**Background**
Firms that map forest and farmland need more ground per flight than a multirotor covers. They want a flying-wing survey drone that works from forest tracks and clearings, where there is no runway.

**Goals**
- Fly for 1.1 hours per charge with a 0.5 kg mapping camera looking straight down. The camera body is 110 × 63 × 36 mm, with a lens 58 mm across and 18 mm long and a 1/4-20 tripod thread.
- Launch from the operators' catapult. It accelerates at 10 g, releases at 15 m/s, and pulls on two 6 mm cross pins, 422 mm apart, which leave rearward.
- Come down in clearings 60 m across, ringed by 15 m trees, on grass or soft soil. Touch down at 6 m/s or less, with camera and lens unharmed.
- Stay under full control up to 25 m/s.
- Allow a battery change without tools.
- Let the crew isolate the motor from outside, with the drone closed.

**Constraints**
- Volume: 200 a year.
- Take-off mass: 6 kg at most, the catapult's limit.
- Span: 2.2 m at most, to clear the trees beside the tracks.
- Transport: taken apart, every section fits a bay 1.3 × 0.5 m in plan.
- Supply: 22.2 V, to suit the operators' chargers. The motor draws no more than 750 W in a steady climb.
- Weather: dry, dusty, −5 to 40 °C.
- Cost: the structure, without electronics, camera, batteries and landing equipment, should cost €1,200 or less in materials and labour. There is no budget for large production moulds.
- Maker: a small-aircraft firm with a general workshop. It and its suppliers cover casting, composite lay-up, machining, sheet metal, plastics moulding and forming, printing, foam and wood cutting, wire work, electronics and painting.

## Design

**What launch, gusts and landing ask**

I size for the 6 kg limit. At 10 g the catapult pulls 6 × 98 = 589 N, or 294 N at each pin.

The lifting area is about 0.8 m². At 25 m/s and an assumed lift coefficient of 0.9, the wing can make no more than 0.5 × 1.225 × 25² × 0.8 × 0.9 = 276 N, which is 4.7 g. The same coefficient puts the stall at 11.6 m/s, below the 15 m/s release.

The landing is the hardest case, and it decides the layout.

**Landing on its back**

A belly landing loses at once: gliding over 15 m trees at 10:1 takes 150 m. A parachute comes down steeply. A 1.7 m canopy has 2.27 m². With an assumed drag coefficient of 1.5 it lowers 6 kg at √(2 × 58.9 / (1.225 × 1.5 × 2.27)) = 5.3 m/s. Opening at 19 m/s, it can pull 58.9 × (19 / 5.3)² = 757 N; the bridle's eyes and frames have yet to be worked out for that.

Hung upright, the drone would land on its belly, where the camera looks out. So the bridle's three eyes sit under the belly: two at the launch hooks, 378 mm behind the nose, and one on the rear frame, at 659 mm. The centre of gravity, estimated at 539 mm, lies between them. The canopy rolls the drone over and it lands on the hump of its nose.

That also places the fins. Above the wing they would strike long before the hump, which stands about 82 mm above the parting plane. Below the wing they point upward at touchdown.

If foam and soil together yield 30 mm, the stop is 5.3² / (2 × 0.03) = 468 m/s², or 48 g. The 1.35 kg battery then presses with 632 N. A plywood hoop over its nose should take about half, but 316 × 72 / 8 = 2,840 N mm on its 28 mm³ is 101 MPa, too much for plywood: it must be metal. The rest goes through two wedges on the battery gate, each bearing on 12 × 18 mm, into foam crush pads under the skin: about 300 / 432 = 0.7 MPa, which asks for a firm foam, still to be chosen. The camera hangs on its tripod screw, in the full-height rear wall of its cradle.

**Balance and control without a tail**

The battery sits in the nose, the camera behind it, the parachute in the rear fairing and the motor at the tail. A tractor propeller would fold its blades beside the hump that lands, and blow over the pitot tube. The pusher loses something too: its blades reach 138 mm below the parting plane, so the motor starts only once the catapult carriage is clear.

The leading edge sweeps 31.5°. This puts the middle of the elevon hinge some 325 mm behind the centre of gravity, which gives pitch control. The stability margin is estimated at 6% of the chord and needs a flight test.

I take 8 N of air load on an elevon at 25 m/s. At half its widest chord, 41 mm, that is 0.33 N m. The 16 mm servo arm drives a 32 mm horn, so a 0.6 N m servo can give 1.2 N m at neutral, where the linkage is weakest. I count on half of that continuously. For ±20° of elevon the arm turns 43°.

**Wings that come off**

A one-piece wing 2.0 m long cannot enter a 1.3 m bay. Two panels, each of 780 mm span, plug onto a centre section 440 mm wide.

Each panel carries a third of the lift, 92 N, about 350 mm outside the seam: 32 N m. A 16 × 13 mm carbon tube has a section modulus of 227 mm³ and sees 142 MPa. The landing is worse: if a 0.6 kg panel sees the full 48 g, its 281 N makes 98 N m and 433 MPa. Carbon can bear that, though it needs a test. A 6061 aluminium tube of that size would yield, and weighs about 125 g against 72 g. An 8 × 6 mm carbon tube 80 mm behind the main one fixes the incidence. One M4 screw from below locks each panel.

Outboard of the tube, two 10 × 1 mm carbon strips carry the bending. They lie about 43 mm apart there; some two thirds of the landing moment, 67 N m, gives 1,560 N, or 156 MPa.

**Skins that fit the cost**

Glass and epoxy skins would be stiffer for their mass. But the body and wings need six large ones; at an hour's labour each and €40 an hour, that is €240, a fifth of the cost aim. Injection moulds this large are ruled out. I vacuum form the skins from ABS, 0.7 mm on the body and 0.5 mm on the wings, and trim them on a router. Forming asks for open shapes with draft, so every shell splits at the parting plane.

Thin ABS needs support. Laser-cut plywood frames and ribs, 1.5 to 4 mm thick, mostly slot together and locate themselves. Die-cut foam webs 3 mm thick hold the wing skins apart. The price is mass and many glued joints.

Twenty-seven small shapes, such as lids, sills, tip blocks and the camera cradle, are printed in PA12, because at 200 drones a year a mould for each would not pay.

**Hooks and other metal**

The launch hooks are cut from 2 mm stainless steel. The shank is 10 mm deep, and the pin pulls up to 11 mm below its weakest section: 3,230 N mm over 33 mm³ is 98 MPa, about half the yield stress. The throat opens aft, so the pin leaves freely.

The lock tabs and the motor mount are cut from aluminium plate. Only the propeller yoke is milled and only the spinner is turned.

**Drive and endurance**

A 500 rpm/V outrunner turns a 12 × 8 inch folding propeller directly. At 0.6 N m and 9,500 rpm it delivers 597 W and draws 33 A, or 733 W. The speed controller is rated at 60 A. Two flush inlets in the shoulders feed it and the motor with air.

I expect about 5.2 kg in the air. With a lift-to-drag ratio of 10 and a drive efficiency of 65%, 19 m/s takes 51 / 10 × 19 / 0.65 = 149 W. Electronics add about 10 W. Four fifths of the 222 Wh pack is 178 Wh, or 1.12 hours.

**A lid that must open**

A micro servo's arm holds the parachute lid by a catch. If the whole 5 N air load lay on the catch, friction at 0.3 would be 1.5 N; the servo gives 0.11 N m / 32 mm = 3.4 N continuously. A torsion spring lifts the lid, and the airflow takes it off its open claws.

The latch has its own 6 V converter. A small backup pack feeds all converters if the main one fails, and keeps the motor brake awake to fold the blades first.

**Leads and hoses**

No fixed lead crosses the battery's way out. Each wing's servo lead lies in a slack loop, so its plug is latched by hand before the panel slides home. The board's eight small connectors all differ, so none can be swapped. Silicone hoses join the pitot tube and two static ports to the air-data sensor.

The motor, servos, hinges, ball links, carbon sections, radios, autopilot, packs and canopy are bought.

**Building and servicing it**

The plywood skeleton is glued up with its tray units, then bonded into the lower shell; the upper shell closes it. The power board and camera go in through the hatch, then come parachute, latch, motor and cowl. Each wing is built on its lower skin and closed with the upper one. Its servo comes out on a screwed cover underneath.

In the field, two captive thumb screws open the hatch and two loose ones free the battery gate. At launch the gate holds 1.35 × 98 = 132 N. The arming plug goes in last, from below.

**Check against the brief**

- Endurance, 1.1 h: to be tested; 1.12 h calculated for cruise alone, so the climb isn't covered. If the average exceeds 178 / 1.1 = 162 W, the pack must grow.
- Camera, 0.5 kg: the cradle's 110.6 × 63.6 mm pocket, 59.5 mm lens hole and 1/4-20 screw fit it; met.
- Catapult: pin spacing met, 422 mm; hooks 98 MPa; launch to be tested.
- Clearing and 6 m/s: to be tested; 5.3 m/s calculated at 6 kg, but only with a high-drag canopy. At a coefficient of 0.8 it would be 7.3 m/s, so the supplier must guarantee 1.18, or the canopy grow to 2.1 m. Wind drift within the 60 m isn't shown yet.
- Camera unharmed: to be tested. This is the weakest point. There is no airbag, and hard ground would raise the 48 g steeply. The foam spares only the battery, so the hump needs a crush pad outside too. The camera's 0.5 × 468 = 234 N on its cradle must be worked out.
- Control at 25 m/s: torque suffices; handling to be tested.
- Battery change without tools: met.
- Motor isolation from outside: met, by a 60 A plug in the belly.
- Mass, 6 kg: to be weighed. I planned 4.5 kg; the pieces add up to about 5.2 kg, because of the ABS and its supports.
- Span, 2.2 m: met, 2.0 m.
- Transport: met. The body is 1.14 × 0.44 m with blades folded and joiners out, a panel 1.04 × 0.38 m with its fin off.
- Supply: met by the main pack, 22.2 V; the operators must say if they can charge the 11.1 V backup. Power, 750 W: to be tested; 733 W calculated at 22.2 V. A freshly charged pack gives 25.2 V, so the throttle must be limited at first.
- Dust and temperature: to be tested, as the inlets have no filter and the pack gives less at −5 °C.
- Cost: not costed. Formed skins, flat plywood and printed fittings serve it. Materials, labour and forming moulds must be priced before release.

design.py (build123d, millimetres) builds the pieces and their assembly, and ends with product, the parts list, where each made piece names the folder of its shop programs. Its other words: bodies: what moves as one, the first standing still; joins: how the copies of a body hold; joints: a tree, each at 0 in the pose drawn; stops: copies that meet at the end of a range; loops: pins that close a linkage; springs: their two ends; cables: drawn only; order: each copy with the way it comes from, and how far; show: about six seconds of the product at work; stands: false if it is held, hung or bolted down; bends: pressed aside as the other moves; yearly: how many are made in a year; spec: the ratings, loads, sizes and flows of such a product; drives: what moves each axis; tools: tool points with their payload; balances: it walks, flies, swims or balances. Part 1 of 4:

FILE: design.py
import math
from functools import cache

from build123d import *


# ---- Outside
DATUM = 227.4  # parting plane above the fins' heels
ROOT_X, ROOT_Y, ROOT_CHORD = 220, 330, 440  # the wing seam, and its leading edge
PANEL_SPAN, TIP_CHORD, SWEEP, ANHEDRAL = 780, 240, 31.5, 2.5
BODY_WALL, WING_WALL = 0.7, 0.5
TIP_DRAFT = 6  # of the wing tip's end wall
EDGE = 0.9  # half the trailing edge's thickness
PARTING, GLUE, SEAM, LID_GAP = 0.09, 0.15, 0.4, 0.6
CHORD_STEPS = (0, 0, 4, 13, 27, 43, 60, 76, 89, 98, 100)  # where the heights below stand, per cent of the chord
SECTION_TOP = (1.5, 4.1, 6.9, 7.8, 6.5, 3.9, 1.8, 0.9, 0.5)  # per cent of the chord; the reflex trims at 19 m/s with the elevons 3 degrees up
SECTION_BOTTOM = (1.2, 2.5, 3.8, 4.2, 4.0, 3.7, 3.1, 1.9, 0.7)
BODY_ROWS = [  # the body's lines: x, front, back, heights above and depths below the parting
    (0, -5, 988, (16, 33, 66, 86, 82, 69, 56, 55, 60), (26, 52, 68, 70, 61, 46, 29, 25, 24)),
    (28, 14, 984, (15, 34, 66, 84, 80, 67, 55, 54, 59), (24, 50, 66, 68, 59, 45, 29, 25, 23)),
    (54, 63, 973, (16, 36, 64, 78, 73, 60, 49, 49, 54), (22, 44, 61, 63, 54, 42, 27, 23, 21)),
    (76, 136, 950, (17, 38, 61, 70, 62, 49, 39, 42, 46), (19, 38, 55, 57, 47, 36, 23, 18, 16)),
    (95, 212, 905, (17, 37, 56, 60, 52, 37, 25, 30, 32), (17, 35, 48, 48, 40, 30, 18, 12, 10)),
    (112, 248, 840, (15, 33, 47, 51, 43, 28, 15, 15, 16), (14, 29, 38, 37, 32, 23, 13, 7, 5)),
    (134, 273, 800, (11, 25, 39, 42, 35, 22, 10, 7, 6), (9, 19, 27, 26, 23, 18, 12, 7, 3)),
    (165, 297, 773, (9, 20, 33, 37, 31, 19, 9, 5, 3), (6, 13, 19, 19, 18, 16, 12, 8, 3)),
]
FAIR_X = 200  # from here out the body has the wing's section
HATCH = ((95, 384), (60, 645), 22)  # front corner, rear corner, radius
LID = ((58, 668), (58, 872), 14)  # parachute lid
SILL_OUT, SILL_IN, SILL_T, LID_SILL_T, RIM_W, RIM_T = 8, 5, 1.4, 2.5, 4, 2.5  # ledges and lid stiffeners
THUMB_X, THUMB_Y, THUMB_HOLE, THUMB_SEAT, THUMB_LUG = 48, 396, 7, 70, 59.5  # hatch screws: place, hole, heights of seat and lug
THUMB_L, THUMB_NECK, KEEPER_L = 16, 10.5, 4  # they are captive, and serve as the hatch's handles
INLET_AT, INLET_ANGLE, INLET_L, INLET_TIP, INLET_MOUTH, INLET_DEEP = (91, 297), 68, 60, 8, 36, 13
SKID = (60, 110, 380)  # width, front, back
HOOK_Y, HOOK_DROP, HOOK_T, HOOK_BOLTS, HOOK_BOLT_Z = 378, 30, 2, (386, 412, 438), 4
EYE_D, EYE_HOLE, REAR_EYE_Z, EYE_BOLTS = 11, 5, -45, (8, -19)  # the bridle's three eyes under the belly
WELL_AT, WELL_SIZE, WELL_WALL, WELL_Z, WELL_T = (95, 553), (27, 58), 1.2, -14, 2  # recess in the belly for arming plug and master switch
ARMING_Y, ARMING_SCREWS, ARMING_FLANGE, SWITCH_Y, SWITCH_THROW = 566, 22, (5, 7), 536, 25
STATIC_Y, STATIC_Z, STATIC_HOLE, STATIC_SEAT, STATIC_L, TEE_Y, TEE_Z, TEE_ARM = 150, -9, 1.5, 2.5, 14, 180, -18, 10  # a static port in each cheek
FIN_X, FIN_DEPTH = 764, 195  # on the panel
FIN_ROOT, FIN_TIP, FIN_THICK, FIN_WALL = (526, 710), (663, 778), (11, 7), 0.9  # front and back; thickness at root and tip
FIN_HEEL = ((640, -165), (659, -188), (684, -194), (790, -180))
FIN_SCREW_Y, FIN_PEG_Y, FIN_SEAT, FIN_HEAD = 556, 660, -11, 9
FIN_PEG_SLOT = (5.3, 4.5)  # along the chord: the seat places the fin, and the peg only clocks it

# ---- Body structure
PLY, FRAME_T, FIREWALL_T, FIT = 2, 3, 4, 0.1
NOSE_FRAME_Y, MAIN_FRAME_Y, REAR_FRAME_Y, TAIL_Y = 190, 373, 658, 930  # rear faces
BODY_RIB_X = 218  # outer face
DECK_Z, DECK_W, TRAY_Z, TRAY_W, BAY_Z, BAY_W, BAY_TOP, BAY_T = 2, 100, -24, 156, -10, 104, 44, 1.5
SIDE_TOP, SIDE_TENON, TRAY_TABS = -12, (-22, -14), (410, 454, 552, 625)  # the two beams that carry the tray
SHELF_X, SHELF_Z, SHELF_SIZE, SHELF_TAB = -165, 10, (44, 48), 34  # for the satellite receiver, in the right shoulder
NOSE_LAP, TAIL_LAP, TAIL_STRIP, STRIP_WALL = 5, 3, (135, 922), 0.9  # strips behind the shells' seam: height to each side; outer and rear end
TAB_X, TAB_W, WALL_TAB = 40, 20, (6, 22)
MAIN_TENON, REAR_TENON = (0, 10), (-6, 2)
JOINER_Y, ROD_Y, JOINER_Z, JOINER_L = 510, 590, 3, 680
JOINER_D, JOINER_BORE, ROD_D, ROD_BORE, SLEEVE_WALL = 16, 13, 8, 6, 1
SLEEVE_START, SLEEVE_END, SLEEVE_FLOOR, TUBE_LEAD = 222, 342, 1.5, 0.5  # all six sleeves are bonded on one pair of master rods, which sets their pitch
LOCK_X, LOCK_Y, LOCK_Z, LOCK_W, LOCK_T, LOCK_FLOOR, LOCK_SPIGOT = 203, 550, -5.5, 14, 5, 4, 1.8
PLUG_Y, PLUG_SIZE, SOCKET_SIZE, PLUG_WAY = 625, (9, 5), (12, 8), (20, 13)  # servo plug, three pins at 2.54; its shroud in the body; its way through the root rib
WINDOW_D, GLASS_D, GLASS_T, GLASS_Z = 60, 66, 2, -54
PITOT_D, PITOT_WALL, PITOT_Z, PITOT_Y, PITOT_L = 4, 0.5, -8, 1, 195
AIR_X, AIR_Z, AIR_D, GROMMET_HOLE, NUT_HOLE = 71, 8, 16, 12, 4.2  # ways for cooling air and motor leads beside the parachute bay

# ---- Wing structure, in the panel's own frame
RIBS = ((3.5, FRAME_T), (121.5, FRAME_T), (366, PLY), (478, PLY), (625, PLY))  # x, thickness
FOAM_T, STRINGER_HOLES, SERVO_ROOM = 3, 32, 5
STRINGERS = dict(zip("ABCDE", (0.11, 0.33, 0.44, 0.55, 0.66)))  # share of the chord
FORMERS = {"A": (44, (0.46, 0.64, 0.73)), "B": (83, (0.405, 0.58, 0.68))}  # between the two ribs at the root: x, lightening holes
EDGE_STRIP = (4, 886, 7)  # joining strip inside the leading edge: from, to, depth
SPAR_SHARE, SPAR_FROM, SPAR_TO, CAP_W, CAP_T = 0.22, 2.5, 763, 10, 1
TIP_BLOCK_X, TIP_BLOCK_W, WEB_TO = 758, 12, 762
HINGE_SHARE, ELEVON_END, ELEVON_L, THROW = 0.77, 700, 500, 20
HINGE_GAP, END_GAP, UNDER_GAP, WEB_BACK, ELEVON_SPAR = 1.2, 1.2, 7, 4, 9
HINGES_AT, LEAF_W, LEAF_L, LEAF_T, KNUCKLE_D = (40, 270, 460), 16, 15, 1, 3
LEAF_PEGS, PEG_D, HINGE_BLOCK, RIB_TENON = (4, 12.3), 2, (16.5, 4.5), 4  # each leaf lies on two pegs, bonded between its block and the skin
HORN_AT, HORN_R, ARM_R, SERVO_AHEAD, SERVO_TILT, BALL_OUT = 150, 32, 16, 70, 2, 4.5
SERVO_CASE, SERVO_EARS = (30, 30, 10), ((12, -27), (12, 11), (37, -8))
COVER_SIZE, COVER_MID, COVER_SCREWS, COVER_TOP = (67, 58), (16.5, -8), (57, 48), -5.2
SERVO_SOCKET_AT, LINK_L, ROD_L, FRAME_ARMS = (10, -40, -1.4), 16, 54, (-33, 17)
WIPER = (11, 13, 0.2)  # ahead of the hinge, behind it, thickness

# ---- Drive
THRUST_Z, MOUNT_T, MOUNT_SINK, MOUNT_PCD, MOTOR_PCD, MOTOR_D, MOTOR_L, SHAFT_D = 14, 5, 6.8, 50, 25, 42, 48, 5
PROP_SEAT, YOKE_H, YOKE_W, PIVOT_R, PIVOT_HOLE, BLADE_ROOT, BLADE_HEEL = 66, 14, 14, 20, 3.1, 8, 5
LEAD_IN, PIVOT_L, PIVOT_SHANK = 0.3, 20, 13.5
PROP_PITCH, BLADE_FOLD = 203, 95  # 12 x 8 inch; folded, the tips lie together
BLADE_ROWS = ((10, 7.6, 6), (28, 20, 4), (55, 27, 3), (90, 23, 2.2), (120, 14, 1.4), (132, 5, 0.9))  # from the pivot, chord, thickness
SPINNER_D, SPINNER_L, SPINNER_LAND, SPINNER_TIP, SPINNER_THREAD, TOMMY_Z, TOMMY_D = 26, 27, 6, 2, 13, 20, 2.5
COWL_WALL, COWL_HOLE, COWL_SCREW_X = 1.2, 50, 46

# ---- Parachute and equipment
LID_OPEN, KNUCKLE_R, KNUCKLE_X, CLAW_X, CLAW_T, CLAW_PLAY, CLAW_WRAP = 70, 7, (7, 25), (13, 23), 2.7, 0.3, 105
PIN_AT, PIN_L = (-14, -7.4), 22  # from the lid's hinge line: aft, up
SPRING_WIRE, SPRING_R, SPRING_TURNS, SPRING_PITCH, SPRING_LEG, SPRING_PRELOAD = 1, 3, 10, 1.1, 20, 110
LANYARD_EYE, BRIDLE_YS, BRIDLE_W, BRIDLE_T = (-41, -6.5), (800, 812, 824), 10, 0.3
LATCH_Y, LATCH_Z, LATCH_ARM, LATCH_EARS, LATCH_BOLTS = 647, 28, 32, (-19.2, 8.6), ((-21, -10), (10.5, -10))
CATCH_Y, CATCH_X, CATCH_RAMP = 675, (-11, 5), (8, 2.2)  # the ramp's length and fall, on the side that the arm comes from
CHUTE_SIZE, CHUTE_Y = (98, 150, 53), 762
BULKHEADS = {"front": (685.5, 0, 46), "rear": (839, 14, 54)}  # of the parachute bay: foot, lean aft, height
BATTERY_SIZE, BATTERY_Y, STOP_T = (68, 170, 56), 282.5, 10  # the gate presses the pack 2.5 into the foam stop
BATTERY_SLANT, BATTERY_WAY, POST_W = 3, 86, 17  # it slides out with its tail raised, through the main frame
HOOP_Y, HOOP_LEG, HOOP_TOP, BACKUP_STRAP_W, STRAP_T = 216, 8, 67, 12, 1.5
RAIL_Z, RAIL_W, RAIL_FLARE, GATE_X, GATE_Z, GATE_H, GATE_T = 19, 10, 40, 51, 30, 12, 4
CRUSH_X, CRUSH_T, CRUSH_SPAN = 18, 12, (220, 368)  # foam between the pack and the hump that the aircraft lands on
WEDGE_L, WEDGE_PLAY, WEDGE_LEAD = 20, 0.5, 2  # the gate's wedges between the pack's tail and that foam
CAMERA_SIZE, CAMERA_Y, CAMERA_Z, LENS, TRIPOD_Z, TRIPOD_HOLE = (110, 63, 36), 432, -28, (58, 18), -3, 6.6
CRADLE_T, CRADLE_WALL, CRADLE_PLAY, CRADLE_W, ISOLATOR, ISOLATOR_GRID = 2.5, 1.4, 0.3, 143, (8, 8), (133, 44)
GUARD_W, GUARD_Z, GUARD_RAMP = 54, 10.5, 14  # the battery slides over the camera on these lips
CAMERA_PLUGS, CAMERA_PLUG_WAY = (-43, 0.5), (16, 9)  # window in the cradle's rear wall: x and z, size
BOARD_SIZE, BOARD_CORNER, BOARD_X, BOARD_Y, BOARD_T, BOARD_HOLES, STANDOFF_H = (108, 62), 3, -12, 552, 1.6, (94, 54), 8
BULLET_PITCH, BULLET_L = 6, 9
XT60_AT, XT60_PITCH, XT60_MATE, XT60_TOP = ((2, 19), (19, 19), (36, 19)), 7.2, (7, 14), 22  # battery, leads to the arming socket, speed controller
JST = {"XA": (2.5, 5, 6.4, 12), "VH": (3.96, 3.9, 8.5, 16.5), "ZE": (1.5, 4.5, 5.8, 8.5)}  # keyed, latching connectors: pitch, length besides, width, mated height
HEADERS = {  # on the board: x, y, turn, series, ways; no two are alike, so each plug fits one place only
    "Left servo": (49, -13, 90, "XA", 3), "Right servo": (-49, -14, 90, "XA", 4), "Latch": (-14.5, 15, 0, "XA", 5), "Signal": (-33, 15, 0, "XA", 6),
    "Supply": (-28, 25, 0, "XA", 7), "Camera": (-49, 8, 90, "XA", 2), "Backup": (33, -22, 0, "VH", 2), "Switch": (49, 8, 90, "ZE", 2),
}
PAD, WASHER_T = (20, 14, 2), 0.5
UNITS = {  # centre x, y, the face it stands on, size, pads across and along
    "Autopilot": (0, 624, TRAY_Z, (82, 50, 16), (2, 2)),
    "Speed controller": (60, 552, TRAY_Z, (32, 60, 12), (1, 2)),
    "Telemetry radio": (-48, 486, TRAY_Z, (50, 28, 10), (2, 1)),
    "Control receiver": (-57, 624, TRAY_Z, (22, 42, 10), (1, 2)),
    "Airspeed sensor": (0, 388, TRAY_Z, (22, 14, 6), (1, 1)),
    "Satellite receiver": (SHELF_X, 399, SHELF_Z, (40, 40, 12), (1, 2)),
    "Backup pack": (30, 486, TRAY_Z, (56, 28, 16), (2, 1)),
}

LOW, HIGH = (Align.CENTER, Align.CENTER, Align.MIN), (Align.CENTER, Align.CENTER, Align.MAX)
CUT, KEEP = Mode.SUBTRACT, Mode.INTERSECT


# ---- The lofted lines
def sin(angle):
    return math.sin(math.radians(angle))


def cos(angle):
    return math.cos(math.radians(angle))


def tan(angle):
    return math.tan(math.radians(angle))


def solve(rising, target, low, high):
    for _ in range(45):
        mid = (low + high) / 2
        low, high = (mid, high) if rising(mid) < target else (low, mid)
    return mid


def spline(points, t):
    """The point at t, 0 to 1, on the cubic B-spline that these control points steer."""
    spans = len(points) - 3
    k = min(max(int(t * spans), 0), spans - 1)
    knot = [min(max(k + i - 3, 0), spans) / spans for i in range(7)]
    d = list(points[k:k + 4])
    for r in (1, 2, 3):
        for j in range(3, r - 1, -1):
            a = (t - knot[j]) / (knot[j + 4 - r] - knot[j])
            d[j] = [p + a * (q - p) for p, q in zip(d[j - 1], d[j])]
    return d[3]


def wing_row(x):
    """Front, back and heights of the panel's section at x."""
    chord = ROOT_CHORD + (TIP_CHORD - ROOT_CHORD) * x / PANEL_SPAN
    return (x * tan(SWEEP), x * tan(SWEEP) + chord, *(h * chord / 100 for h in SECTION_TOP + SECTION_BOTTOM))


def chord_y(x, share):
    front, back = wing_row(x)[:2]
    return front + (back - front) * share


def chord_sweep(share):
    return math.degrees(math.atan2(chord_y(PANEL_SPAN, share) - chord_y(0, share), PANEL_SPAN))


HALF_NET = [(*r[:3], *r[3], *r[4]) for r in BODY_ROWS] + [(x, ROOT_Y + r[0], ROOT_Y + r[1], *r[2:]) for x in (FAIR_X, ROOT_X) for r in [wing_row(x - ROOT_X)]]
NET = [(-r[0], *r[1:]) for r in HALF_NET[:0:-1]] + HALF_NET
NET_X, NET_STEPS = [r[:1] for r in NET], [(s,) for s in CHORD_STEPS]
STATIONS = [spline(NET_X, -0.01 + 1.02 * k / 48)[0] for k in range(49)]


@cache
def body_row(x):
    """Front, back and heights of the body's section at x."""
    return spline(NET, solve(lambda v: spline(NET_X, v)[0], x, -0.02, 1.02))[1:]


def skin(row, x, u, side):
    """A point of the upper (1) or lower (-1) skin, u running from the front to the back, and the outward normal there."""
    def at(x, u):
        front, back, *heights = row(x)
        share, z = spline(list(zip(CHORD_STEPS, (0, *(heights[:9] if side > 0 else heights[9:]), EDGE))), u)
        return Vector(x, front + (back - front) * share / 100, side * z)
    point = at(x, u)
    return point, ((at(x + 0.01, u) - point).normalized().cross((at(x, u + 1e-5) - point).normalized()) * side).normalized()


def skin_over(row, x, y, side):
    front, back = row(x)[:2]
    return skin(row, x, solve(lambda u: spline(NET_STEPS, u)[0], 100 * (y - front) / (back - front), 0, 1), side)


def height(row, x, y, side, wall=0):
    """z of the skin at x, y, or of a face that lies `wall` inside it."""
    point, normal = skin_over(row, x, y, side)
    return point.Z - wall / normal.Z


def hull(row, stations, wall):
    """A solid lofted along the span through whole sections, `wall` inside the skin."""
    def inset(x, u, side):
        point, normal = skin(row, x, u, side)
        flat = Vector(normal.X, normal.Y, 0)
        if u == 0:
            normal = flat
        if u == 1 and flat.length < 0.7:  # the skin closes round the trailing edge
            normal = Vector(row(x)[1] - row(x + 1)[1], 1, 0).normalized() * 0.7 + Vector(0, 0, normal.Z)
        point -= normal * wall
        return Vector(x, point.Y, point.Z) if x in (stations[0], stations[-1]) else point
    wires = []
    for x in stations:
        top, bottom = ([inset(x, k / 32, side) for k in range(33)] for side in (1, -1))
        bottom[0] = top[0]
        wires.append(Wire([*(Edge.make_spline(line, parameters=list(range(33))) for line in (top, bottom)), Edge.make_line(top[-1], bottom[-1])]))
    return Solid.make_loft(wires, ruled=len(stations) == 2)


@cache
def body_hull(wall=0):
    return hull(body_row, STATIONS, wall)


@cache
def wing_hull(wall=0):
    with BuildPart() as wing:
        add(hull(wing_row, [-15, PANEL_SPAN + 15], wall))
        for side in (1, -1):  # the tip's end wall, with draft from the parting
            split(bisect_by=Plane(origin=(PANEL_SPAN - wall, 0, 0), z_dir=(cos(TIP_DRAFT), 0, side * sin(TIP_DRAFT))), keep=Keep.BOTTOM)
    return wing.part


def under_skin(depth):
    """The room in the body, lowered: its top face lies `depth` under the upper shell."""
    return Pos(0, 0, -depth) * body_hull(BODY_WALL)


def former(row, origin, angle, start, end, thickness, wall, count=24):
    """The outline of an upright plate inside the skin, on a line in plan through origin; its ends are cut blunt for the seam's glue bead."""
    def top(s, side):
        spots = [(origin[0] + s * cos(angle) - t * sin(angle), origin[1] + s * sin(angle) + t * cos(angle)) for t in (-thickness / 2, thickness / 2)]
        return Vector(s, side * min(side * height(row, *spot, side, wall) for spot in spots))
    steps = [start + (end - start) * (1 - cos(180 * k / count)) / 2 for k in range(count + 1)]
    upper, lower = ([top(s, side) for s in steps] for side in (1, -1))
    return Face(Wire([Edge.make_spline(upper), Edge.make_line(upper[-1], lower[-1]), Edge.make_spline(lower), Edge.make_line(lower[0], upper[0])]))


def body_former(back, thickness, half=None, wall=BODY_WALL + GLUE):
    inside = lambda x: all(body_row(x)[0] < y < body_row(x)[1] for y in (back - thickness, back))
    half = half or solve(lambda x: not inside(x), 0.5, 0, ROOT_X) - 4
    return former(body_row, (0, back - thickness / 2), 0, -half, half, thickness, wall, 48)


def lid_outline(lid, grow):
    """A hatch's outline in plan, grown all round."""
    (x0, y0), (x1, y1), radius = lid
    lean = (x0 - x1) / (y1 - y0)
    out = grow * math.hypot(1, lean)
    corners = [(x0 + out + grow * lean, y0 - grow), (x1 + out - grow * lean, y1 + grow)]
    face = Face(Wire.make_polygon(corners + [(-x, y) for x, y in corners[::-1]]))
    return face.fillet_2d(radius + grow, face.vertices())


def inlet_outline(grow=0, on=0):
    """The left air inlet in plan, grown all round, and run `on` past its mouth."""
    half = [(-grow, INLET_TIP / 2 + grow), (INLET_L + on, INLET_MOUTH / 2 + grow + on * (INLET_MOUTH - INLET_TIP) / 2 / INLET_L)]
    face = Face(Wire.make_polygon([(x, -y) for x, y in half] + half[::-1]))
    return Pos(*INLET_AT) * Rot(0, 0, INLET_ANGLE) * face.fillet_2d(3.5, face.vertices())


def block(x0, x1, y0, y1, z0, z1, mode=Mode.ADD):
    with Locations(((x0 + x1) / 2, (y0 + y1) / 2, (z0 + z1) / 2)):
        Box(abs(x1 - x0), abs(y1 - y0), abs(z1 - z0), mode=mode)


def post(x, y, z0, z1, d, mode=Mode.ADD):
    with Locations((x, y, (z0 + z1) / 2)):
        Cylinder(d / 2, abs(z1 - z0), mode=mode)


def patch(x0, x1, y0, y1, mode=CUT):
    with Locations(((x0 + x1) / 2, (y0 + y1) / 2)):
        Rectangle(abs(x1 - x0), abs(y1 - y0), mode=mode)


def holes(d, *spots):
    with Locations(*spots):
        Circle(d / 2, mode=CUT)


def windows(w, h, *spots):
    with Locations(*spots):
        RectangleRounded(w, h, min(w, h, 16) / 2 - 0.5, mode=CUT)


def pair(x, y):
    return (x, y), (-x, y)


def grid(size, mid=(0, 0)):
    return [(mid[0] + i * size[0] / 2, mid[1] + j * size[1] / 2) for i in (-1, 1) for j in (-1, 1)]


def ring(pcd, start, mid=(0, 0)):
    return [(mid[0] + pcd / 2 * cos(start + 90 * k), mid[1] + pcd / 2 * sin(start + 90 * k)) for k in range(4)]


def plate(sketch, thickness):
    """A flat piece, its middle plane at z = 0, so that it serves on either side."""
    with BuildPart() as part:
        extrude(sketch, thickness / 2, both=True)
    return part.part


def mirrored(shape):
    with BuildPart() as part:
        add(shape.mirror(Plane.YZ))
    return part.part


# ---- Places
def upright(x, y, angle):
    """A plate that stands on a line in plan: its x runs along the line, its y up."""
    return Plane((x, y, 0), (cos(angle), sin(angle), 0), (sin(angle), -cos(angle), 0)).location


def facing(at, z, x=None):
    return Plane(origin=at, x_dir=x, z_dir=z).location


def spot(place, *at):
    return (place * Pos(*at)).position


def way(place, *along):
    return (spot(place, *along) - place.position).normalized()


def opposite(place, flip):
    """The mirror-image place on the right side, for a piece that is symmetric along its own axis `flip`."""
    o, x, z = (Vector(-v.X, v.Y, v.Z) for v in (place.position, way(place, 1, 0, 0), way(place, 0, 0, 1)))
    return facing(o, -z if flip == "z" else z, -x if flip == "x" else x)


def sides(flip, *places):
    return [*places, *(opposite(place, flip) for place in places)]


AIR = Pos(0, 0, DATUM)
ON_BODY = Pos(ROOT_X, ROOT_Y, 0) * Rot(0, ANHEDRAL, 0)
PANEL = AIR * ON_BODY
SPAR_SWEEP, HINGE_SWEEP = chord_sweep(SPAR_SHARE), chord_sweep(HINGE_SHARE)
SPAR_PLAN = Pos(SPAR_FROM, chord_y(SPAR_FROM, SPAR_SHARE)) * Rot(0, 0, SPAR_SWEEP)
SPAR_L = (SPAR_TO - SPAR_FROM) / cos(SPAR_SWEEP)
ELEVON_START = ELEVON_END - ELEVON_L * cos(HINGE_SWEEP)
HINGE_PLAN = Pos(ELEVON_START, chord_y(ELEVON_START, HINGE_SHARE)) * Rot(0, 0, HINGE_SWEEP)  # x along the hinge, y aft of it
TUBES = ((JOINER_Y, JOINER_D), (ROD_Y, ROD_D))


def plan(place, s, t=0):
    return tuple(spot(place, s, t))[:2]


def trailing(s):
    """How far the trailing edge lies behind the hinge."""
    return solve(lambda t: plan(HINGE_PLAN, s, t)[1] - chord_y(plan(HINGE_PLAN, s, t)[0], 1), 0, 0, 200)


def hinge_point(s):
    point, normal = skin_over(wing_row, *plan(HINGE_PLAN, s), 1)
    return Vector(point.X, point.Y, point.Z - (WING_WALL + GLUE / 2 + KNUCKLE_D / 2) / normal.Z)


def elevon_plane(side):
    """The middle plane of a flat elevon skin."""
    a, b = (spot(HINGE_PLAN, s, trailing(s), side * (PARTING + WING_WALL / 2)) for s in (0, ELEVON_L))
    x, y = plan(HINGE_PLAN, ELEVON_L / 2)
    c = Vector(x, y, height(wing_row, x, y, side, WING_WALL / 2))
    return Plane(a, b - a, (b - a).cross(a - c))


ELEVON_SKIN = {side: elevon_plane(side) for side in (1, -1)}


def on_plane(plane, x, y):
    return Vector(x, y, plane.origin.Z - (plane.z_dir.X * (x - plane.origin.X) + plane.z_dir.Y * (y - plane.origin.Y)) / plane.z_dir.Z)


def elevon_inside(s, t, side):
    return on_plane(ELEVON_SKIN[side], *plan(HINGE_PLAN, s, t)).Z - side * (WING_WALL / 2 + GLUE)


def laid_on(plane, *spots):
    return [tuple(plane.to_local_coords(on_plane(plane, *plan(HINGE_PLAN, s, t))))[:2] for s, t in spots]


def chordwise(s):
    return upright(*plan(HINGE_PLAN, s), HINGE_SWEEP + 90)


def spanwise(t):
    return upright(*plan(HINGE_PLAN, 0, t), HINGE_SWEEP)


def hinge_at(s, normal=Vector(0, 0, 1)):
    axis = (hinge_point(ELEVON_L) - hinge_point(0)).normalized()
    return facing(hinge_point(s), normal - axis * normal.dot(axis), axis)


def servo_place():
    tilted = lambda z: hinge_at(HORN_AT) * Pos(0, -SERVO_AHEAD, z) * Rot(SERVO_TILT, 0, 0)
    thinnest = lambda z: min((p := spot(tilted(z), x, y, COVER_TOP)).Z - height(wing_row, p.X, p.Y, -1) for x, y in grid(COVER_SIZE, COVER_MID))
    return tilted(solve(thinnest, 1.3, -20, 0))


def cap_point(s, side):
    """The middle of a spar cap."""
    return spot(SPAR_PLAN, s, 0, side * (min(side * height(wing_row, *plan(SPAR_PLAN, s, t), side, WING_WALL + GLUE) for t in (-CAP_W / 2, 0, CAP_W / 2)) - CAP_T / 2))


def skin_point(s, t):
    """A point of the panel's lower skin, by its place at the hinge."""
    x, y = plan(HINGE_PLAN, s, t)
    return Vector(x, y, height(wing_row, x, y, -1))


def wiper_plane():
    """The wiper bridges the gap from the wing's lower skin to the elevon's."""
    a, b = (skin_point(s, -WEB_BACK) for s in (0, ELEVON_L))
    c = on_plane(ELEVON_SKIN[-1].offset(-WING_WALL / 2), *plan(HINGE_PLAN, 0, UNDER_GAP))
    return Plane(a, b - a, (b - a).cross(c - a)).offset(-FIT - WIPER[2] / 2)


def cap_place(side):
    a, b = cap_point(0, side), cap_point(SPAR_L, side)
    return facing((a + b) / 2, (b - a).cross(way(SPAR_PLAN, 0, 1, 0)), b - a)


def on_rib(x, y, z):
    """Where a line along the aircraft's span, at y and z, passes a wing rib at x."""
    return y - ROOT_Y, (z + x * sin(ANHEDRAL)) / cos(ANHEDRAL)


SERVO = servo_place()
SERVO_SOCKET = SERVO * Pos(*SERVO_SOCKET_AT)
ARM = SERVO * Rot(-SERVO_TILT, 0, 0)
ARM_EYE, HORN_EYE = ARM * Pos(0, 0, -ARM_R), hinge_at(HORN_AT) * Pos(0, 0, -HORN_R)
PUSHROD = facing((spot(ARM_EYE, -BALL_OUT, 0, 0) + spot(HORN_EYE, -BALL_OUT, 0, 0)) / 2, HORN_EYE.position - ARM_EYE.position, way(ARM, 1, 0, 0))
PUSHROD_L = (HORN_EYE.position - ARM_EYE.position).length
COVER_SEAT = min((p := spot(SERVO, x, y, 0)).Z * -1 + height(wing_row, p.X, p.Y, -1) for x, y in grid(COVER_SCREWS, COVER_MID)) - 0.3
LEAF_NORMAL = skin_over(wing_row, *plan(HINGE_PLAN, ELEVON_L / 2, -LEAF_L / 3), 1)[1]
TAIL = AIR * facing((0, TAIL_Y, THRUST_Z), (0, 1, 0), (1, 0, 0))  # z runs aft along the shaft
MOTOR = TAIL * Pos(0, 0, MOUNT_T)
YOKE = MOTOR * Pos(0, 0, PROP_SEAT)
PIVOTS = [YOKE * Rot(0, 0, turn) * facing((PIVOT_R, 0, YOKE_H / 2), (0, 1, 0), (0, 0, 1)) for turn in (0, 180)]
LID_HINGE = facing((0, LID[1][1] - LID_GAP / 2, round(height(body_row, 0, LID[1][1], 1), 1)), (1, 0, 0), (0, 1, 0))  # the lid's rear edge: x aft, y up
LID_PIN = LID_HINGE * Pos(*PIN_AT)
SPRING_END = SPRING_PITCH * SPRING_TURNS / 2
LEG_TOP = PIN_AT[1] + SPRING_R + SPRING_WIRE / 2
LATCH = Pos(0, LATCH_Y, LATCH_Z)
LATCH_TOP = 15  # the arm's upper face above the servo's ears
CRADLE_Z, BOARD_Z = TRAY_Z + ISOLATOR[1], TRAY_Z + STANDOFF_H
BATTERY_END, BATTERY_TOP = BATTERY_Y + BATTERY_SIZE[1] / 2, DECK_Z + BATTERY_SIZE[2]
BATTERY_NOSE = BATTERY_Y - BATTERY_SIZE[1] / 2
CAMERA_BASE = CAMERA_Y + CAMERA_SIZE[1] / 2
RIB_INSIDE = BODY_RIB_X - FRAME_T
FIREWALL_Y = TAIL_Y - FIREWALL_T
COWL_SCREWS = pair(COWL_SCREW_X, 0)
HOOK_X, SIDE_X = RIB_INSIDE - FRAME_T - HOOK_T / 2, (TRAY_W + PLY) / 2  # middle planes
FRONT_EYE = (HOOK_Y, EYE_D / 2 - HOOK_DROP)
BELLY_SLOTS = [*[(s * HOOK_X, HOOK_Y + 7.5, 31, 90) for s in (-1, 1)], (0, REAR_FRAME_Y + HOOK_T / 2, EYE_D + 5, 0)]
EDGE_PLACE = facing((0, 0, 0), (sin(SWEEP), -cos(SWEEP), 0), (cos(SWEEP), sin(SWEEP), 0))  # x along the panel's leading edge, z ahead of it
STATIC_AT, STATIC_NORMAL = skin_over(body_row, solve(lambda x: height(body_row, x, STATIC_Y, -1), STATIC_Z, 0, 80), STATIC_Y, -1)
STATIC_PORTS = sides("x", facing(STATIC_AT, -STATIC_NORMAL))  # z runs inward
ARMING = Pos(WELL_AT[0], ARMING_Y, WELL_Z + ARMING_FLANGE[0]) * Rot(180, 0, 90)
SWITCH = Pos(WELL_AT[0], SWITCH_Y, WELL_Z + WELL_T) * Rot(180, 0, 90)


# ---- Body skins
def body_half(side):
    with BuildPart() as shell:
        add(body_hull())
        block(-ROOT_X, ROOT_X, -20, TAIL_Y, side * PARTING, side * 120, KEEP)
        add(body_hull(BODY_WALL), mode=CUT)
    return shell.part


def upper_openings():
    return [lid_outline(HATCH, 0), lid_outline(LID, 0), inlet_outline(), inlet_outline().mirror(Plane.YZ)]


def well_outline(grow):
    with BuildSketch() as outline:
        with Locations(WELL_AT):
            RectangleRounded(WELL_SIZE[0] + 2 * grow, WELL_SIZE[1] + 2 * grow, 6 + grow)
    return outline.sketch


def lower_openings():
    with BuildSketch() as openings:
        with Locations((0, CAMERA_Y)):
            Circle(WINDOW_D / 2)
        with Locations(*pair(LOCK_X, LOCK_Y)):
            Circle(4.5)
        for x, y, length, turn in BELLY_SLOTS:
            with Locations((x, y)):
                SlotOverall(length, HOOK_T + 1, rotation=turn)
        add(well_outline(0))
    return openings.sketch.faces()


def make_upper_shell():
    with BuildPart() as shell:
        add(body_half(1))
        extrude(upper_openings(), 120, dir=(0, 0, 1), mode=CUT)
    return shell.part


def make_lower_shell():
    with BuildPart() as shell:
        add(body_half(-1))
        extrude(lower_openings(), 120, dir=(0, 0, -1), mode=CUT)
        with Locations(facing((0, 0, PITOT_Z), (0, 1, 0))):
            Cylinder(PITOT_D / 2 + FIT, 20, mode=CUT)
        with Locations(*STATIC_PORTS):
            Cylinder(STATIC_HOLE / 2, 6, mode=CUT)
    return shell.part


def make_belly_skid():
    with BuildPart() as skid:
        block(-SKID[0] / 2, SKID[0] / 2, *SKID[1:], -100, -30)
        add(Pos(0, 0, -GLUE - BODY_WALL) * body_hull(), mode=KEEP)
        add(Pos(0, 0, -GLUE) * body_hull(), mode=CUT)
    return skid.part


def seam_strip(stations, lap, end, x0, x1, y0, y1):
    """A strip behind the shells' seam, along the body's front (end 0) or back (1) edge. Each shell is bonded on it over the height `lap`."""
    def inner(x):
        def inset(v, side):
            point, normal = skin(body_row, x, abs(end - v), side)
            return point - normal * (BODY_WALL + FIT + STRIP_WALL)
        reach = max((solve(lambda v: side * inset(v, side).Z, lap, 0, 0.2), side) for side in (1, -1))
        return tuple(inset(*reach))[:2]
    line = [inner(x) for x in stations]
    with BuildPart() as strip:
        block(x0, x1, y0, y1, -lap, lap)
        with BuildSketch():
            with BuildLine():
                Spline(*line)
                Polyline(line[-1], (line[-1][0], JOINER_Y), (line[0][0], JOINER_Y), line[0])
            make_face()
        extrude(amount=2 * lap, both=True, mode=CUT)
    return strip.part


def make_nose_strip():
    with BuildPart() as strip:
        add(seam_strip(range(-96, 97, 8), NOSE_LAP, 0, -100, 100, -5, NOSE_FRAME_Y - FRAME_T / 2 - FIT))
        with Locations(*STATIC_PORTS):
            Cylinder(PITOT_D / 2 + 2.5, STATIC_SEAT + 5, align=LOW)
            Cylinder(STATIC_HOLE / 2, 20, mode=CUT)
            with Locations((0, 0, STATIC_SEAT)):
                Cylinder((PITOT_D + FIT) / 2, STATIC_L, align=LOW, mode=CUT)
        add(body_hull(BODY_WALL + FIT), mode=KEEP)
    return strip.part


@cache
def make_left_shoulder_strip():
    with BuildPart() as strip:
        add(seam_strip(range(76, 221, 8), NOSE_LAP, 0, 80, RIB_INSIDE - 0.5, NOSE_FRAME_Y - FRAME_T / 2 + FIT, MAIN_FRAME_Y))
        add(body_hull(BODY_WALL + FIT), mode=KEEP)
    return strip.part


def make_right_shoulder_strip():
    return mirrored(make_left_shoulder_strip())


@cache
def make_left_tail_strip():
    with BuildPart() as strip:
        add(seam_strip(range(66, 151, 7), TAIL_LAP, 1, 70, TAIL_STRIP[0], REAR_FRAME_Y, TAIL_STRIP[1]))
        add(body_hull(BODY_WALL + FIT), mode=KEEP)
    return strip.part


def make_right_tail_strip():
    return mirrored(make_left_tail_strip())


def make_cowl():
    with BuildPart() as posts:
        with Locations(AIR.inverse() * TAIL):
            with Locations(*COWL_SCREWS):
                Cylinder(4.6, 60, align=LOW)
    with BuildPart() as room:
        add(hull(body_row, STATIONS[13:-13], COWL_WALL))
        add(posts.part, mode=CUT)
    with BuildPart() as cowl:
        add(body_hull())
        block(-120, 120, TAIL_Y + SEAM, 1000, -50, 80, KEEP)
        add(room.part, mode=CUT)
        with Locations(AIR.inverse() * TAIL):
            Cylinder(COWL_HOLE / 2, 80, align=LOW, mode=CUT)
            with Locations(*COWL_SCREWS):
                Cylinder(4, 1, align=LOW)  # feet that bear on the firewall
                Cylinder(1.7, 10, mode=CUT)
                with Locations((0, 0, 3)):
                    Cylinder(3.3, 60, align=LOW, mode=CUT)
    return cowl.part


def band(lid, outer, inner, depth):
    """A band round a hatch, its underside `depth` below the shell; its top is still to be cut to the shell."""
    with BuildPart() as strip:
        with BuildSketch(Plane.XY.offset(30)):
            add(lid_outline(lid, outer))
            add(lid_outline(lid, inner), mode=CUT)
        extrude(amount=70)
        add(under_skin(GLUE + depth), mode=CUT)
    return strip.part


RIM_OUT = -SILL_IN - 1


def lid_sheet(lid):
    """A lid's underside; its top is still to be cut to the shell."""
    with BuildPart() as blank:
        extrude(Pos(0, 0, 30) * lid_outline(lid, -LID_GAP), 65, dir=(0, 0, 1))
        add(under_skin(FIT), mode=CUT)
    return blank.part


def lid_rim(lid):
    return band(lid, RIM_OUT, RIM_OUT - RIM_W, RIM_T)


def make_hatch_sill():
    with BuildPart() as sill:
        add(band(HATCH, SILL_OUT, -SILL_IN, SILL_T))
        for x, y in pair(THUMB_X, THUMB_Y):
            block(x - 4.5, x + 4.5, HATCH[0][1], HATCH[0][1] + SILL_IN - 0.5, THUMB_LUG - 7, 90)
            block(x - 4.5, x + 4.5, HATCH[0][1], y + 4.5, THUMB_LUG - 7, THUMB_LUG)
            post(x, y, THUMB_LUG - 8, THUMB_LUG, 4, CUT)  # for an M3 insert
            with BuildSketch(Plane.YZ.offset(x)):  # gusset
                front, edge = HATCH[0][1] - SILL_OUT + 0.5, HATCH[0][1] + 1
                Polygon((front, 90), (front, THUMB_SEAT), (edge, THUMB_LUG - 7), (edge, 90), align=None)
            extrude(amount=1.5, both=True)
        add(under_skin(GLUE), mode=KEEP)
    return sill.part


def make_hatch():
    back = HATCH[1][1]
    tongue = height(body_row, 12, back + 1, 1, BODY_WALL) - GLUE - SILL_T - 0.2
    with BuildPart() as hatch:
        add(lid_sheet(HATCH))
        add(lid_rim(HATCH))
        for x, y in pair(THUMB_X, THUMB_Y):
            post(x, y, THUMB_LUG, 90, 11)
            post(x, y, THUMB_SEAT, 90, THUMB_HOLE, CUT)
            post(x, y, 50, 90, 3.4, CUT)  # the screw's thread draws back into this bore
            post(x, y, THUMB_SEAT - KEEPER_L - 1, THUMB_SEAT, 4, CUT)  # for the M3 insert that keeps it there
        block(-12, 12, back + RIM_OUT - RIM_W - 2, back + RIM_OUT - 0.5, tongue - 2, 90)
        block(-12, 12, back + RIM_OUT - RIM_W - 2, back + 1, tongue - 2, tongue)  # hooks under the sill
        add(body_hull(), mode=KEEP)
    return hatch.part


def along_hinge(sketch, span):
    """A section drawn about the lid's hinge line, run across the body on both sides."""
    for s in (-1, 1):
        extrude(LID_HINGE * Pos(0, 0, s * sum(span) / 2) * sketch, (span[1] - span[0]) / 2, both=True)


def make_lid_sill():
    with BuildSketch() as knuckle:
        Circle(KNUCKLE_R)
    with BuildSketch() as cheek:
        patch(PIN_AT[0], 0, PIN_AT[1] - 3.5, PIN_AT[1] + 3, Mode.ADD)
        with Locations(PIN_AT):
            Circle(3.8)
        holes(3.1, PIN_AT)  # the spring's pin is bonded in both cheeks
    with BuildSketch() as seat:  # the spring's fixed leg lies under it
        patch(3, SILL_OUT - 1, LEG_TOP, 0, Mode.ADD)
    with BuildPart() as sill:
        add(band(LID, SILL_OUT, -SILL_IN, LID_SILL_T))
        along_hinge(knuckle.sketch, KNUCKLE_X)
        along_hinge(cheek.sketch, (KNUCKLE_X[0] + 0.1, PIN_L / 2))
        extrude(LID_HINGE * seat.sketch, KNUCKLE_X[0] + 1, both=True)
        block(0, LID[0][0] + 0.2, BRIDLE_YS[0] - BRIDLE_W / 2 - 1, BRIDLE_YS[-1] + BRIDLE_W / 2 + 1, 0, 90, CUT)  # for the bridle's three legs
        add(under_skin(GLUE), mode=KEEP)
    return sill.part


def make_parachute_lid():
    foot, tip = LATCH_Z + LATCH_TOP - 2 - FIT, PIN_AT[0] - SPRING_LEG
    with BuildSketch() as claw:  # it reaches under the sill's knuckle, and is free of it once the lid leans aft
        Circle(KNUCKLE_R + CLAW_PLAY + CLAW_T)
        Polygon((0, 0), (-30, 10), (-30, -30), (-30 * cos(CLAW_WRAP), -30 * sin(CLAW_WRAP)), align=None, mode=KEEP)
    with BuildSketch() as rib:  # the spring's other leg runs along it
        front = LANYARD_EYE[0] - 4
        Polygon((-9, 2), (front, 2), (front, LEG_TOP), (tip, LEG_TOP), (-9, LEG_TOP + 0.6), align=None)
        with Locations(LANYARD_EYE):
            Circle(3.8)
        holes(3, LANYARD_EYE)
    with BuildSketch(Plane.XZ.offset(-CATCH_Y)) as catch:  # the latch arm runs up its ramp and draws the lid down
        entry, far = CATCH_X
        Polygon((entry, foot - 3.2), (far, foot - 3.2), (far, foot), (entry + CATCH_RAMP[0], foot), (entry, foot - CATCH_RAMP[1]), align=None)
    with BuildPart() as fittings:
        add(lid_rim(LID))
        along_hinge(claw.sketch, CLAW_X)
        with Locations(LID_HINGE):
            Cylinder(KNUCKLE_R + CLAW_PLAY, 2 * (KNUCKLE_X[1] + 1), mode=CUT)
        extrude(LID_HINGE * Pos(0, 0, SPRING_END - 1.5) * rib.sketch, 2.8, both=True)
    with BuildPart() as lid:
        add(lid_sheet(LID))
        add(fittings.part)
        block(*CATCH_X, CATCH_Y + 5.5, CATCH_Y + 8.5, foot - 3.2, 90)
        extrude(catch.sketch, 8.5, dir=(0, 1, 0))
        block(*CATCH_X, CATCH_Y, CATCH_Y + 8.5, height(body_row, 0, CATCH_Y, 1) - 5, 90)
        add(body_hull(), mode=KEEP)
    return lid.part


def make_lid_spring():
    with BuildPart() as spring:
        Cylinder(SPRING_R + SPRING_WIRE / 2, 2 * SPRING_END + SPRING_WIRE)
        Cylinder(SPRING_R - SPRING_WIRE / 2, 2 * SPRING_END + SPRING_WIRE, mode=CUT)
        for out in (1, -1):
            with Locations(facing((0, SPRING_R, -out * SPRING_END), (out, 0, 0))):
                Cylinder(SPRING_WIRE / 2 - 0.01, SPRING_LEG, align=LOW)
    return spring.part


LATCH_WALL, LATCH_FOOT = REAR_FRAME_Y - FRAME_T - LATCH_Y, 3


def make_latch_bracket():
    left, right = LATCH_BOLTS[0][0] - 4, LATCH_BOLTS[1][0] + 4
    with BuildPart() as bracket:
        block(left, right, -8, LATCH_WALL, -6, 0)
        block(left, right, LATCH_WALL - LATCH_FOOT, LATCH_WALL, -14, 0)
        block(-17, 6.4, -6.4, 6.4, -15, 1, CUT)  # window for the servo's case
        for x in LATCH_EARS:
            post(x, 0, -7, 0, 1.5, CUT)
        with Locations(*[facing((x, LATCH_WALL, z), (0, 1, 0)) for x, z in LATCH_BOLTS]):
            Cylinder(1.7, 3 * LATCH_FOOT, mode=CUT)
    return bracket.part


@cache
def make_left_inlet():
    on = Pos(*INLET_AT) * Rot(0, 0, INLET_ANGLE)
    a, b, c = (spot(on, s, t, height(body_row, *plan(on, s, t), 1) - down) for s, t, down in ((0, 0, 2), (INLET_L, -INLET_MOUTH / 2, INLET_DEEP), (INLET_L, INLET_MOUTH / 2, INLET_DEEP)))
    ramp = Plane(a, b - a, (b - a).cross(c - a))
    with BuildPart() as channel:
        extrude(inlet_outline(0.2, 12), 90, dir=(0, 0, 1))
        split(bisect_by=ramp, keep=Keep.TOP)
    with BuildPart() as inlet:
        extrude(inlet_outline(3.5, 3), 90, dir=(0, 0, 1))
        split(bisect_by=ramp.offset(-1.2), keep=Keep.TOP)
        add(channel.part, mode=CUT)
        add(under_skin(GLUE), mode=KEEP)
    return inlet.part


def make_right_inlet():
    return mirrored(make_left_inlet())


def make_window_bezel():
    with BuildPart() as bezel:
        post(0, CAMERA_Y, -70, GLASS_Z + GLASS_T, GLASS_D + 6)
        post(0, CAMERA_Y, -70, 0, WINDOW_D - 4, CUT)
        post(0, CAMERA_Y, GLASS_Z, 0, GLASS_D + 2, CUT)
        add(under_skin(-GLUE), mode=KEEP)
    return bezel.part


def make_switch_well():
    with BuildPart() as flange:
        extrude(Pos(0, 0, -60) * well_outline(5), 60 + WELL_Z, dir=(0, 0, 1))
        add(under_skin(-GLUE - WELL_WALL), mode=CUT)
        block(0, TRAY_W / 2 + PLY + FIT, 0, 1000, -70, 0, CUT)  # it stands against the tray's side
    with BuildPart() as well:
        extrude(Pos(0, 0, -60) * well_outline(WELL_WALL), 60 + WELL_Z + WELL_T, dir=(0, 0, 1))
        add(flange.part)
        extrude(Pos(0, 0, -60) * well_outline(0), 60 + WELL_Z, dir=(0, 0, 1), mode=CUT)
        for s in (-1, 1):
            post(WELL_AT[0], ARMING_Y + s * ARMING_SCREWS / 2, WELL_Z, WELL_Z + 6, 5.5)
            post(WELL_AT[0], ARMING_Y + s * ARMING_SCREWS / 2, WELL_Z, WELL_Z + 6, 1.7, CUT)
        with Locations(ARMING):
            Box(16, 8.6, 2 * XT60_TOP, mode=CUT)
        post(WELL_AT[0], SWITCH_Y, WELL_Z, 0, 6.2, CUT)
        for s in (-1, 1):  # cheeks that keep the switch from turning
            block(WELL_AT[0] + s * 4.2, WELL_AT[0] + s * 5.7, SWITCH_Y - 5, SWITCH_Y + 5, WELL_Z + WELL_T, WELL_Z + WELL_T + 3)
        add(under_skin(-GLUE), mode=KEEP)
    return well.part


def make_lock_block():
    reach, half = RIB_INSIDE - LOCK_X, LOCK_W / 2
    with BuildPart() as lock:
        block(-10, reach, -half - 3, half + 3, -LOCK_FLOOR, LOCK_T + 2.5)
        block(reach, reach + FRAME_T, -half - LOCK_SPIGOT, half + LOCK_SPIGOT, -LOCK_SPIGOT, LOCK_T + LOCK_SPIGOT)  # spigot in the body rib
        block(-8, reach + FRAME_T, -half - 0.3, half + 0.3, 0, LOCK_T + 0.4, CUT)
        chamfer(lock.faces().sort_by(Axis.X)[-1].inner_wires()[0].edges(), 0.5)
        post(0, 0, -10, 10, 4.5, CUT)
    return lock.part


# ---- Frames and trays
def mortise(x0, x1, y0, y1):
    patch(min(x0, x1) - FIT, max(x0, x1) + FIT, min(y0, y1) - FIT, max(y0, y1) + FIT)


def tab_slots(top, width=PLY):
    for x in (-TAB_X, TAB_X):
        mortise(x - TAB_W / 2, x + TAB_W / 2, top - PLY, top - PLY + width)


def wall_slots(width=PLY):
    for s in (-1, 1):
        mortise(s * BAY_W / 2, s * (BAY_W / 2 + width), *WALL_TAB)


def side_slots():
    for s in (-1, 1):
        mortise(s * TRAY_W / 2, s * (TRAY_W / 2 + PLY), *SIDE_TENON)


def rail_slots(x0, x1):
    for s in (-1, 1):
        mortise(s * x0, s * x1, RAIL_Z - FRAME_T / 2, RAIL_Z + FRAME_T / 2)


def tabs(y0, y1):
    for x in (-TAB_X, TAB_X):
        patch(x - TAB_W / 2, x + TAB_W / 2, y0, y1, Mode.ADD)


RAIL_X = BATTERY_SIZE[0] / 2 + 0.5  # inner edge
RAIL_END = (BATTERY_WAY / 2, BATTERY_WAY / 2 + 5)  # its tenon in the main frame
HOOP_X = RAIL_X + 1.5
HOOP_TAB, HOOP_LAP = (HOOP_X + 1, HOOP_X + HOOP_LEG - 1), HOOP_X + HOOP_LEG / 2


def make_nose_frame():
    with BuildSketch() as frame:
        add(body_former(NOSE_FRAME_Y, FRAME_T))
        tab_slots(DECK_Z)
        rail_slots(RAIL_X, RAIL_X + RAIL_W)
        holes(PITOT_D + 2 * FIT, (0, PITOT_Z), (0, TEE_Z))
        windows(84, 30, (0, -40))
        windows(60, 18, (0, 53))
        windows(44, 22, (0, 22))
        holes(24, *pair(63, 20), *pair(61, -21))
        holes(14, *pair(44, 42))
    return plate(frame.sketch, FRAME_T)


def make_main_frame():
    with BuildSketch() as opening:  # the battery slides through its middle, the cooling air passes beside the posts
        add(body_former(MAIN_FRAME_Y, FRAME_T, 130, 7))
        patch(-140, 140, DECK_Z - PLY, -80)
        for s in (-1, 1):
            patch(s * BATTERY_WAY / 2, s * (BATTERY_WAY / 2 + POST_W), -10, 90)
    with BuildSketch() as frame:
        add(body_former(MAIN_FRAME_Y, FRAME_T, RIB_INSIDE))
        patch(-BODY_RIB_X, BODY_RIB_X, *MAIN_TENON, Mode.ADD)
        add(opening.sketch, mode=CUT)
        tab_slots(TRAY_Z)
        side_slots()
        rail_slots(*RAIL_END)
        mortise(SHELF_X - SHELF_TAB / 2, SHELF_X + SHELF_TAB / 2, SHELF_Z - PLY, SHELF_Z)
        holes(NUT_HOLE, *pair(GATE_X, GATE_Z))
        windows(44, 16, (0, -16))
        windows(124, 19, (0, -41))
        windows(34, 22, *pair(103, -18))
        holes(18, *pair(63, -14))
        windows(52, 24, (-SHELF_X, 6))
    return plate(frame.sketch, FRAME_T)

def make_rear_frame():
    with BuildSketch() as frame:
        add(body_former(REAR_FRAME_Y, FRAME_T, RIB_INSIDE))
        patch(-BODY_RIB_X, BODY_RIB_X, *REAR_TENON, Mode.ADD)
        tab_slots(TRAY_Z)
        tab_slots(BAY_Z)
        wall_slots()
        side_slots()
        holes(GROMMET_HOLE, *pair(AIR_X, AIR_Z))
        holes(AIR_D + 6, *pair(AIR_X + 24, AIR_Z - 2))  # cooling air passes beside the parachute bay
        holes(AIR_D, *pair(AIR_X - 4, 31))
        holes(NUT_HOLE, *[(x, LATCH_Z + z) for x, z in LATCH_BOLTS])
        holes(3.4, *pair(*EYE_BOLTS))
        windows(18, 36, *pair(38, 15))
        windows(46, 13, (0, 2))
        windows(42, 5, (-16, LATCH_Z + LATCH_TOP - 1))  # the latch arm swings through it
    return plate(frame.sketch, FRAME_T)


def make_firewall():
    with BuildSketch() as frame:
        add(body_former(TAIL_Y, FIREWALL_T))
        tab_slots(BAY_Z, FRAME_T)  # wider than its tabs, as narrow as the laser cuts this plate
        wall_slots(FRAME_T)
        holes(NUT_HOLE, *ring(MOUNT_PCD, 45, (0, THRUST_Z)), *pair(COWL_SCREW_X, THRUST_Z))
        holes(GROMMET_HOLE, *pair(AIR_X, AIR_Z))
        holes(AIR_D, *pair(36, 35))  # cooling air for the motor
        holes(12, *pair(29, THRUST_Z), (0, 41))
        holes(14, (0, THRUST_Z))
    return plate(frame.sketch, FIREWALL_T)


def make_battery_deck():
    with BuildSketch() as deck:
        patch(-DECK_W / 2, DECK_W / 2, NOSE_FRAME_Y, MAIN_FRAME_Y - FRAME_T, Mode.ADD)
        patch(FIT - BATTERY_WAY / 2, BATTERY_WAY / 2 - FIT, NOSE_FRAME_Y, MAIN_FRAME_Y, Mode.ADD)
        tabs(NOSE_FRAME_Y - FRAME_T, NOSE_FRAME_Y)
        for s in (-1, 1):
            mortise(s * HOOP_TAB[0], s * HOOP_TAB[1], HOOP_Y - FRAME_T / 2, HOOP_Y + FRAME_T / 2)
        windows(44, 66, *[(0, BATTERY_Y + s * 38) for s in (-1, 1)])
    return plate(deck.sketch, PLY)


def make_battery_hoop():
    """The rails lead the pack's nose in under it."""
    with BuildSketch() as hoop:
        patch(-HOOP_X - HOOP_LEG, HOOP_X + HOOP_LEG, DECK_Z, HOOP_TOP, Mode.ADD)
        fillet(hoop.vertices().group_by(Axis.Y)[-1], 5)
        patch(-HOOP_X, HOOP_X, 0, BATTERY_TOP + 1.5)
        rail_slots(RAIL_X, HOOP_LAP - FIT)
        for s in (-1, 1):
            patch(s * HOOP_TAB[0], s * HOOP_TAB[1], DECK_Z - PLY - 2, DECK_Z, Mode.ADD)
    return plate(hoop.sketch, FRAME_T)


def make_battery_rail():
    """It flares toward the hatch, and ties the gate's post to the nose frame."""
    front, mouth, outer = NOSE_FRAME_Y - FRAME_T, MAIN_FRAME_Y - FRAME_T, RAIL_X + RAIL_W
    with BuildSketch() as rail:
        Polygon((RAIL_X, front), (outer, front), (outer, mouth - RAIL_FLARE), (RAIL_END[1] + 4, mouth), (RAIL_END[1], mouth), (RAIL_END[1], MAIN_FRAME_Y),
                (RAIL_END[0], MAIN_FRAME_Y), (RAIL_END[0], mouth), (RAIL_X, mouth - RAIL_FLARE), align=None)
        mortise(HOOP_LAP + FIT, outer + 1, HOOP_Y - FRAME_T / 2, HOOP_Y + FRAME_T / 2)
    return plate(rail.sketch, FRAME_T)


def over_battery(y):
    """z of the crush pads' underside, which leaves the pack room to slide out."""
    return BATTERY_TOP + 1 + (y - BATTERY_NOSE) * tan(BATTERY_SLANT)


def make_battery_gate():
    """It holds the pack's tail forward against 10 g at launch. In the landing, its wedges pass the pack's weight to the crush pads."""
    back, low, high, lip = MAIN_FRAME_Y + GATE_T, GATE_Z - GATE_H / 2, GATE_Z + GATE_H / 2, BATTERY_TOP + 0.3
    with BuildPart() as gate:
        with BuildSketch(Plane.XZ.offset(-back)):
            with Locations((0, GATE_Z)):
                SlotCenterToCenter(2 * GATE_X, GATE_H)
            holes(3.5, *pair(GATE_X, GATE_Z))
        extrude(amount=GATE_T)
        for s in (-1, 1):
            block(s * (RAIL_X - 15), s * RAIL_X, BATTERY_END, back, low, high)  # pads on the pack
        with BuildSketch(Plane.XY.offset(GATE_Z)):
            Polygon((7 - GATE_X, back), (GATE_X - 7, back), (RAIL_X - 5, back + 7), (5 - RAIL_X, back + 7), align=None)
        extrude(amount=GATE_T / 2, both=True)
        block(-10, 10, BATTERY_END, MAIN_FRAME_Y + 1, low, lip + GATE_T)
        block(-CRUSH_X, CRUSH_X, BATTERY_END - 10, BATTERY_END, lip, lip + GATE_T)
        with BuildSketch(*[Plane.YZ.offset(s * CRUSH_X) for s in (-1, 1)]) as wedge:
            ends = (BATTERY_END - WEDGE_L, BATTERY_END)
            Polygon(*[(y, lip) for y in ends], *[(y, over_battery(y) - WEDGE_PLAY) for y in ends[::-1]], align=None)
            chamfer(wedge.vertices().group_by(Axis.X)[0], WEDGE_LEAD)
        extrude(amount=CRUSH_T / 2, both=True)
    return gate.part


def make_crush_pad():
    underside = [(y, over_battery(y)) for y in (CRUSH_SPAN[0] - 1, CRUSH_SPAN[1] + 1)]
    with BuildSketch() as pad:
        add(former(body_row, (CRUSH_X, 0), 90, *CRUSH_SPAN, CRUSH_T, BODY_WALL + GLUE, 8))
        Polygon(*underside, *[(y, 100) for y, _ in underside[::-1]], align=None, mode=KEEP)
    return plate(pad.sketch, CRUSH_T)


def make_receiver_shelf():
    with BuildSketch() as shelf:
        patch(-SHELF_SIZE[0] / 2, SHELF_SIZE[0] / 2, 0, SHELF_SIZE[1], Mode.ADD)
        fillet(shelf.vertices().group_by(Axis.Y)[-1], 4)
        patch(-SHELF_TAB / 2, SHELF_TAB / 2, -FRAME_T, 0, Mode.ADD)
    return plate(shelf.sketch, PLY)


def make_avionics_tray():
    front, back = MAIN_FRAME_Y, REAR_FRAME_Y - FRAME_T
    x, y, _, size = UNITS["Backup pack"][:4]
    with BuildSketch() as tray:
        patch(-TRAY_W / 2, TRAY_W / 2, front, back, Mode.ADD)
        tabs(front - FRAME_T, front)
        tabs(back, REAR_FRAME_Y)
        with Locations(*[(0, at) for at in TRAY_TABS]):
            Rectangle(TRAY_W + 2 * PLY, TAB_W)
        with Locations((0, CAMERA_Y)):
            RectangleRounded(CAMERA_SIZE[0] + 8, CAMERA_SIZE[1] + 9, 8, mode=CUT)
        holes(3.4, *grid(ISOLATOR_GRID, (0, CAMERA_Y)), *grid(BOARD_HOLES, (BOARD_X, BOARD_Y)))
        for s in (-1, 1):
            patch(x + s * size[0] / 2, x + s * (size[0] / 2 + STRAP_T + 1), y - BACKUP_STRAP_W / 2 - 1, y + BACKUP_STRAP_W / 2 + 1)
        windows(78, 86, (BOARD_X, BOARD_Y + 2))
        windows(22, 38, (0, 626))
        windows(26, 46, (58, 622))
    return plate(tray.sketch, PLY)


def make_tray_side():
    """A beam along each edge of the tray. It stands on the belly, and hangs from both frames and both sleeves."""
    front, back = MAIN_FRAME_Y, REAR_FRAME_Y - FRAME_T
    with BuildSketch() as side:
        add(former(body_row, (SIDE_X, 0), 90, front, back, PLY, BODY_WALL + GLUE, 12))
        patch(front - 1, back + 1, SIDE_TOP, 100)
        patch(front - FRAME_T, REAR_FRAME_Y, *SIDE_TENON, Mode.ADD)
        for y, d in TUBES:
            lug = d / 2 + SLEEVE_WALL + 5
            Polygon((y - lug - 4, SIDE_TOP), (y + lug + 4, SIDE_TOP), (y + lug - 1, JOINER_Z), (y - lug + 1, JOINER_Z), align=None)
            with Locations((y, JOINER_Z)):
                Circle(lug)
            holes(d + 2 * SLEEVE_WALL + 2 * FIT, (y, JOINER_Z))
        for y in TRAY_TABS:
            mortise(y - TAB_W / 2, y + TAB_W / 2, TRAY_Z - PLY, TRAY_Z)
        for y in range(front + 26, JOINER_Y, 42):
            top, bottom = TRAY_Z - PLY - 5, height(body_row, SIDE_X, y + 16, -1) + 6
            windows(32, round(top - bottom), (y, (top + bottom) / 2))
    return plate(side.sketch, PLY)


BAY_WINDOW_Y = FIREWALL_Y - 36  # behind the parachute, where the cooling air turns in to the motor
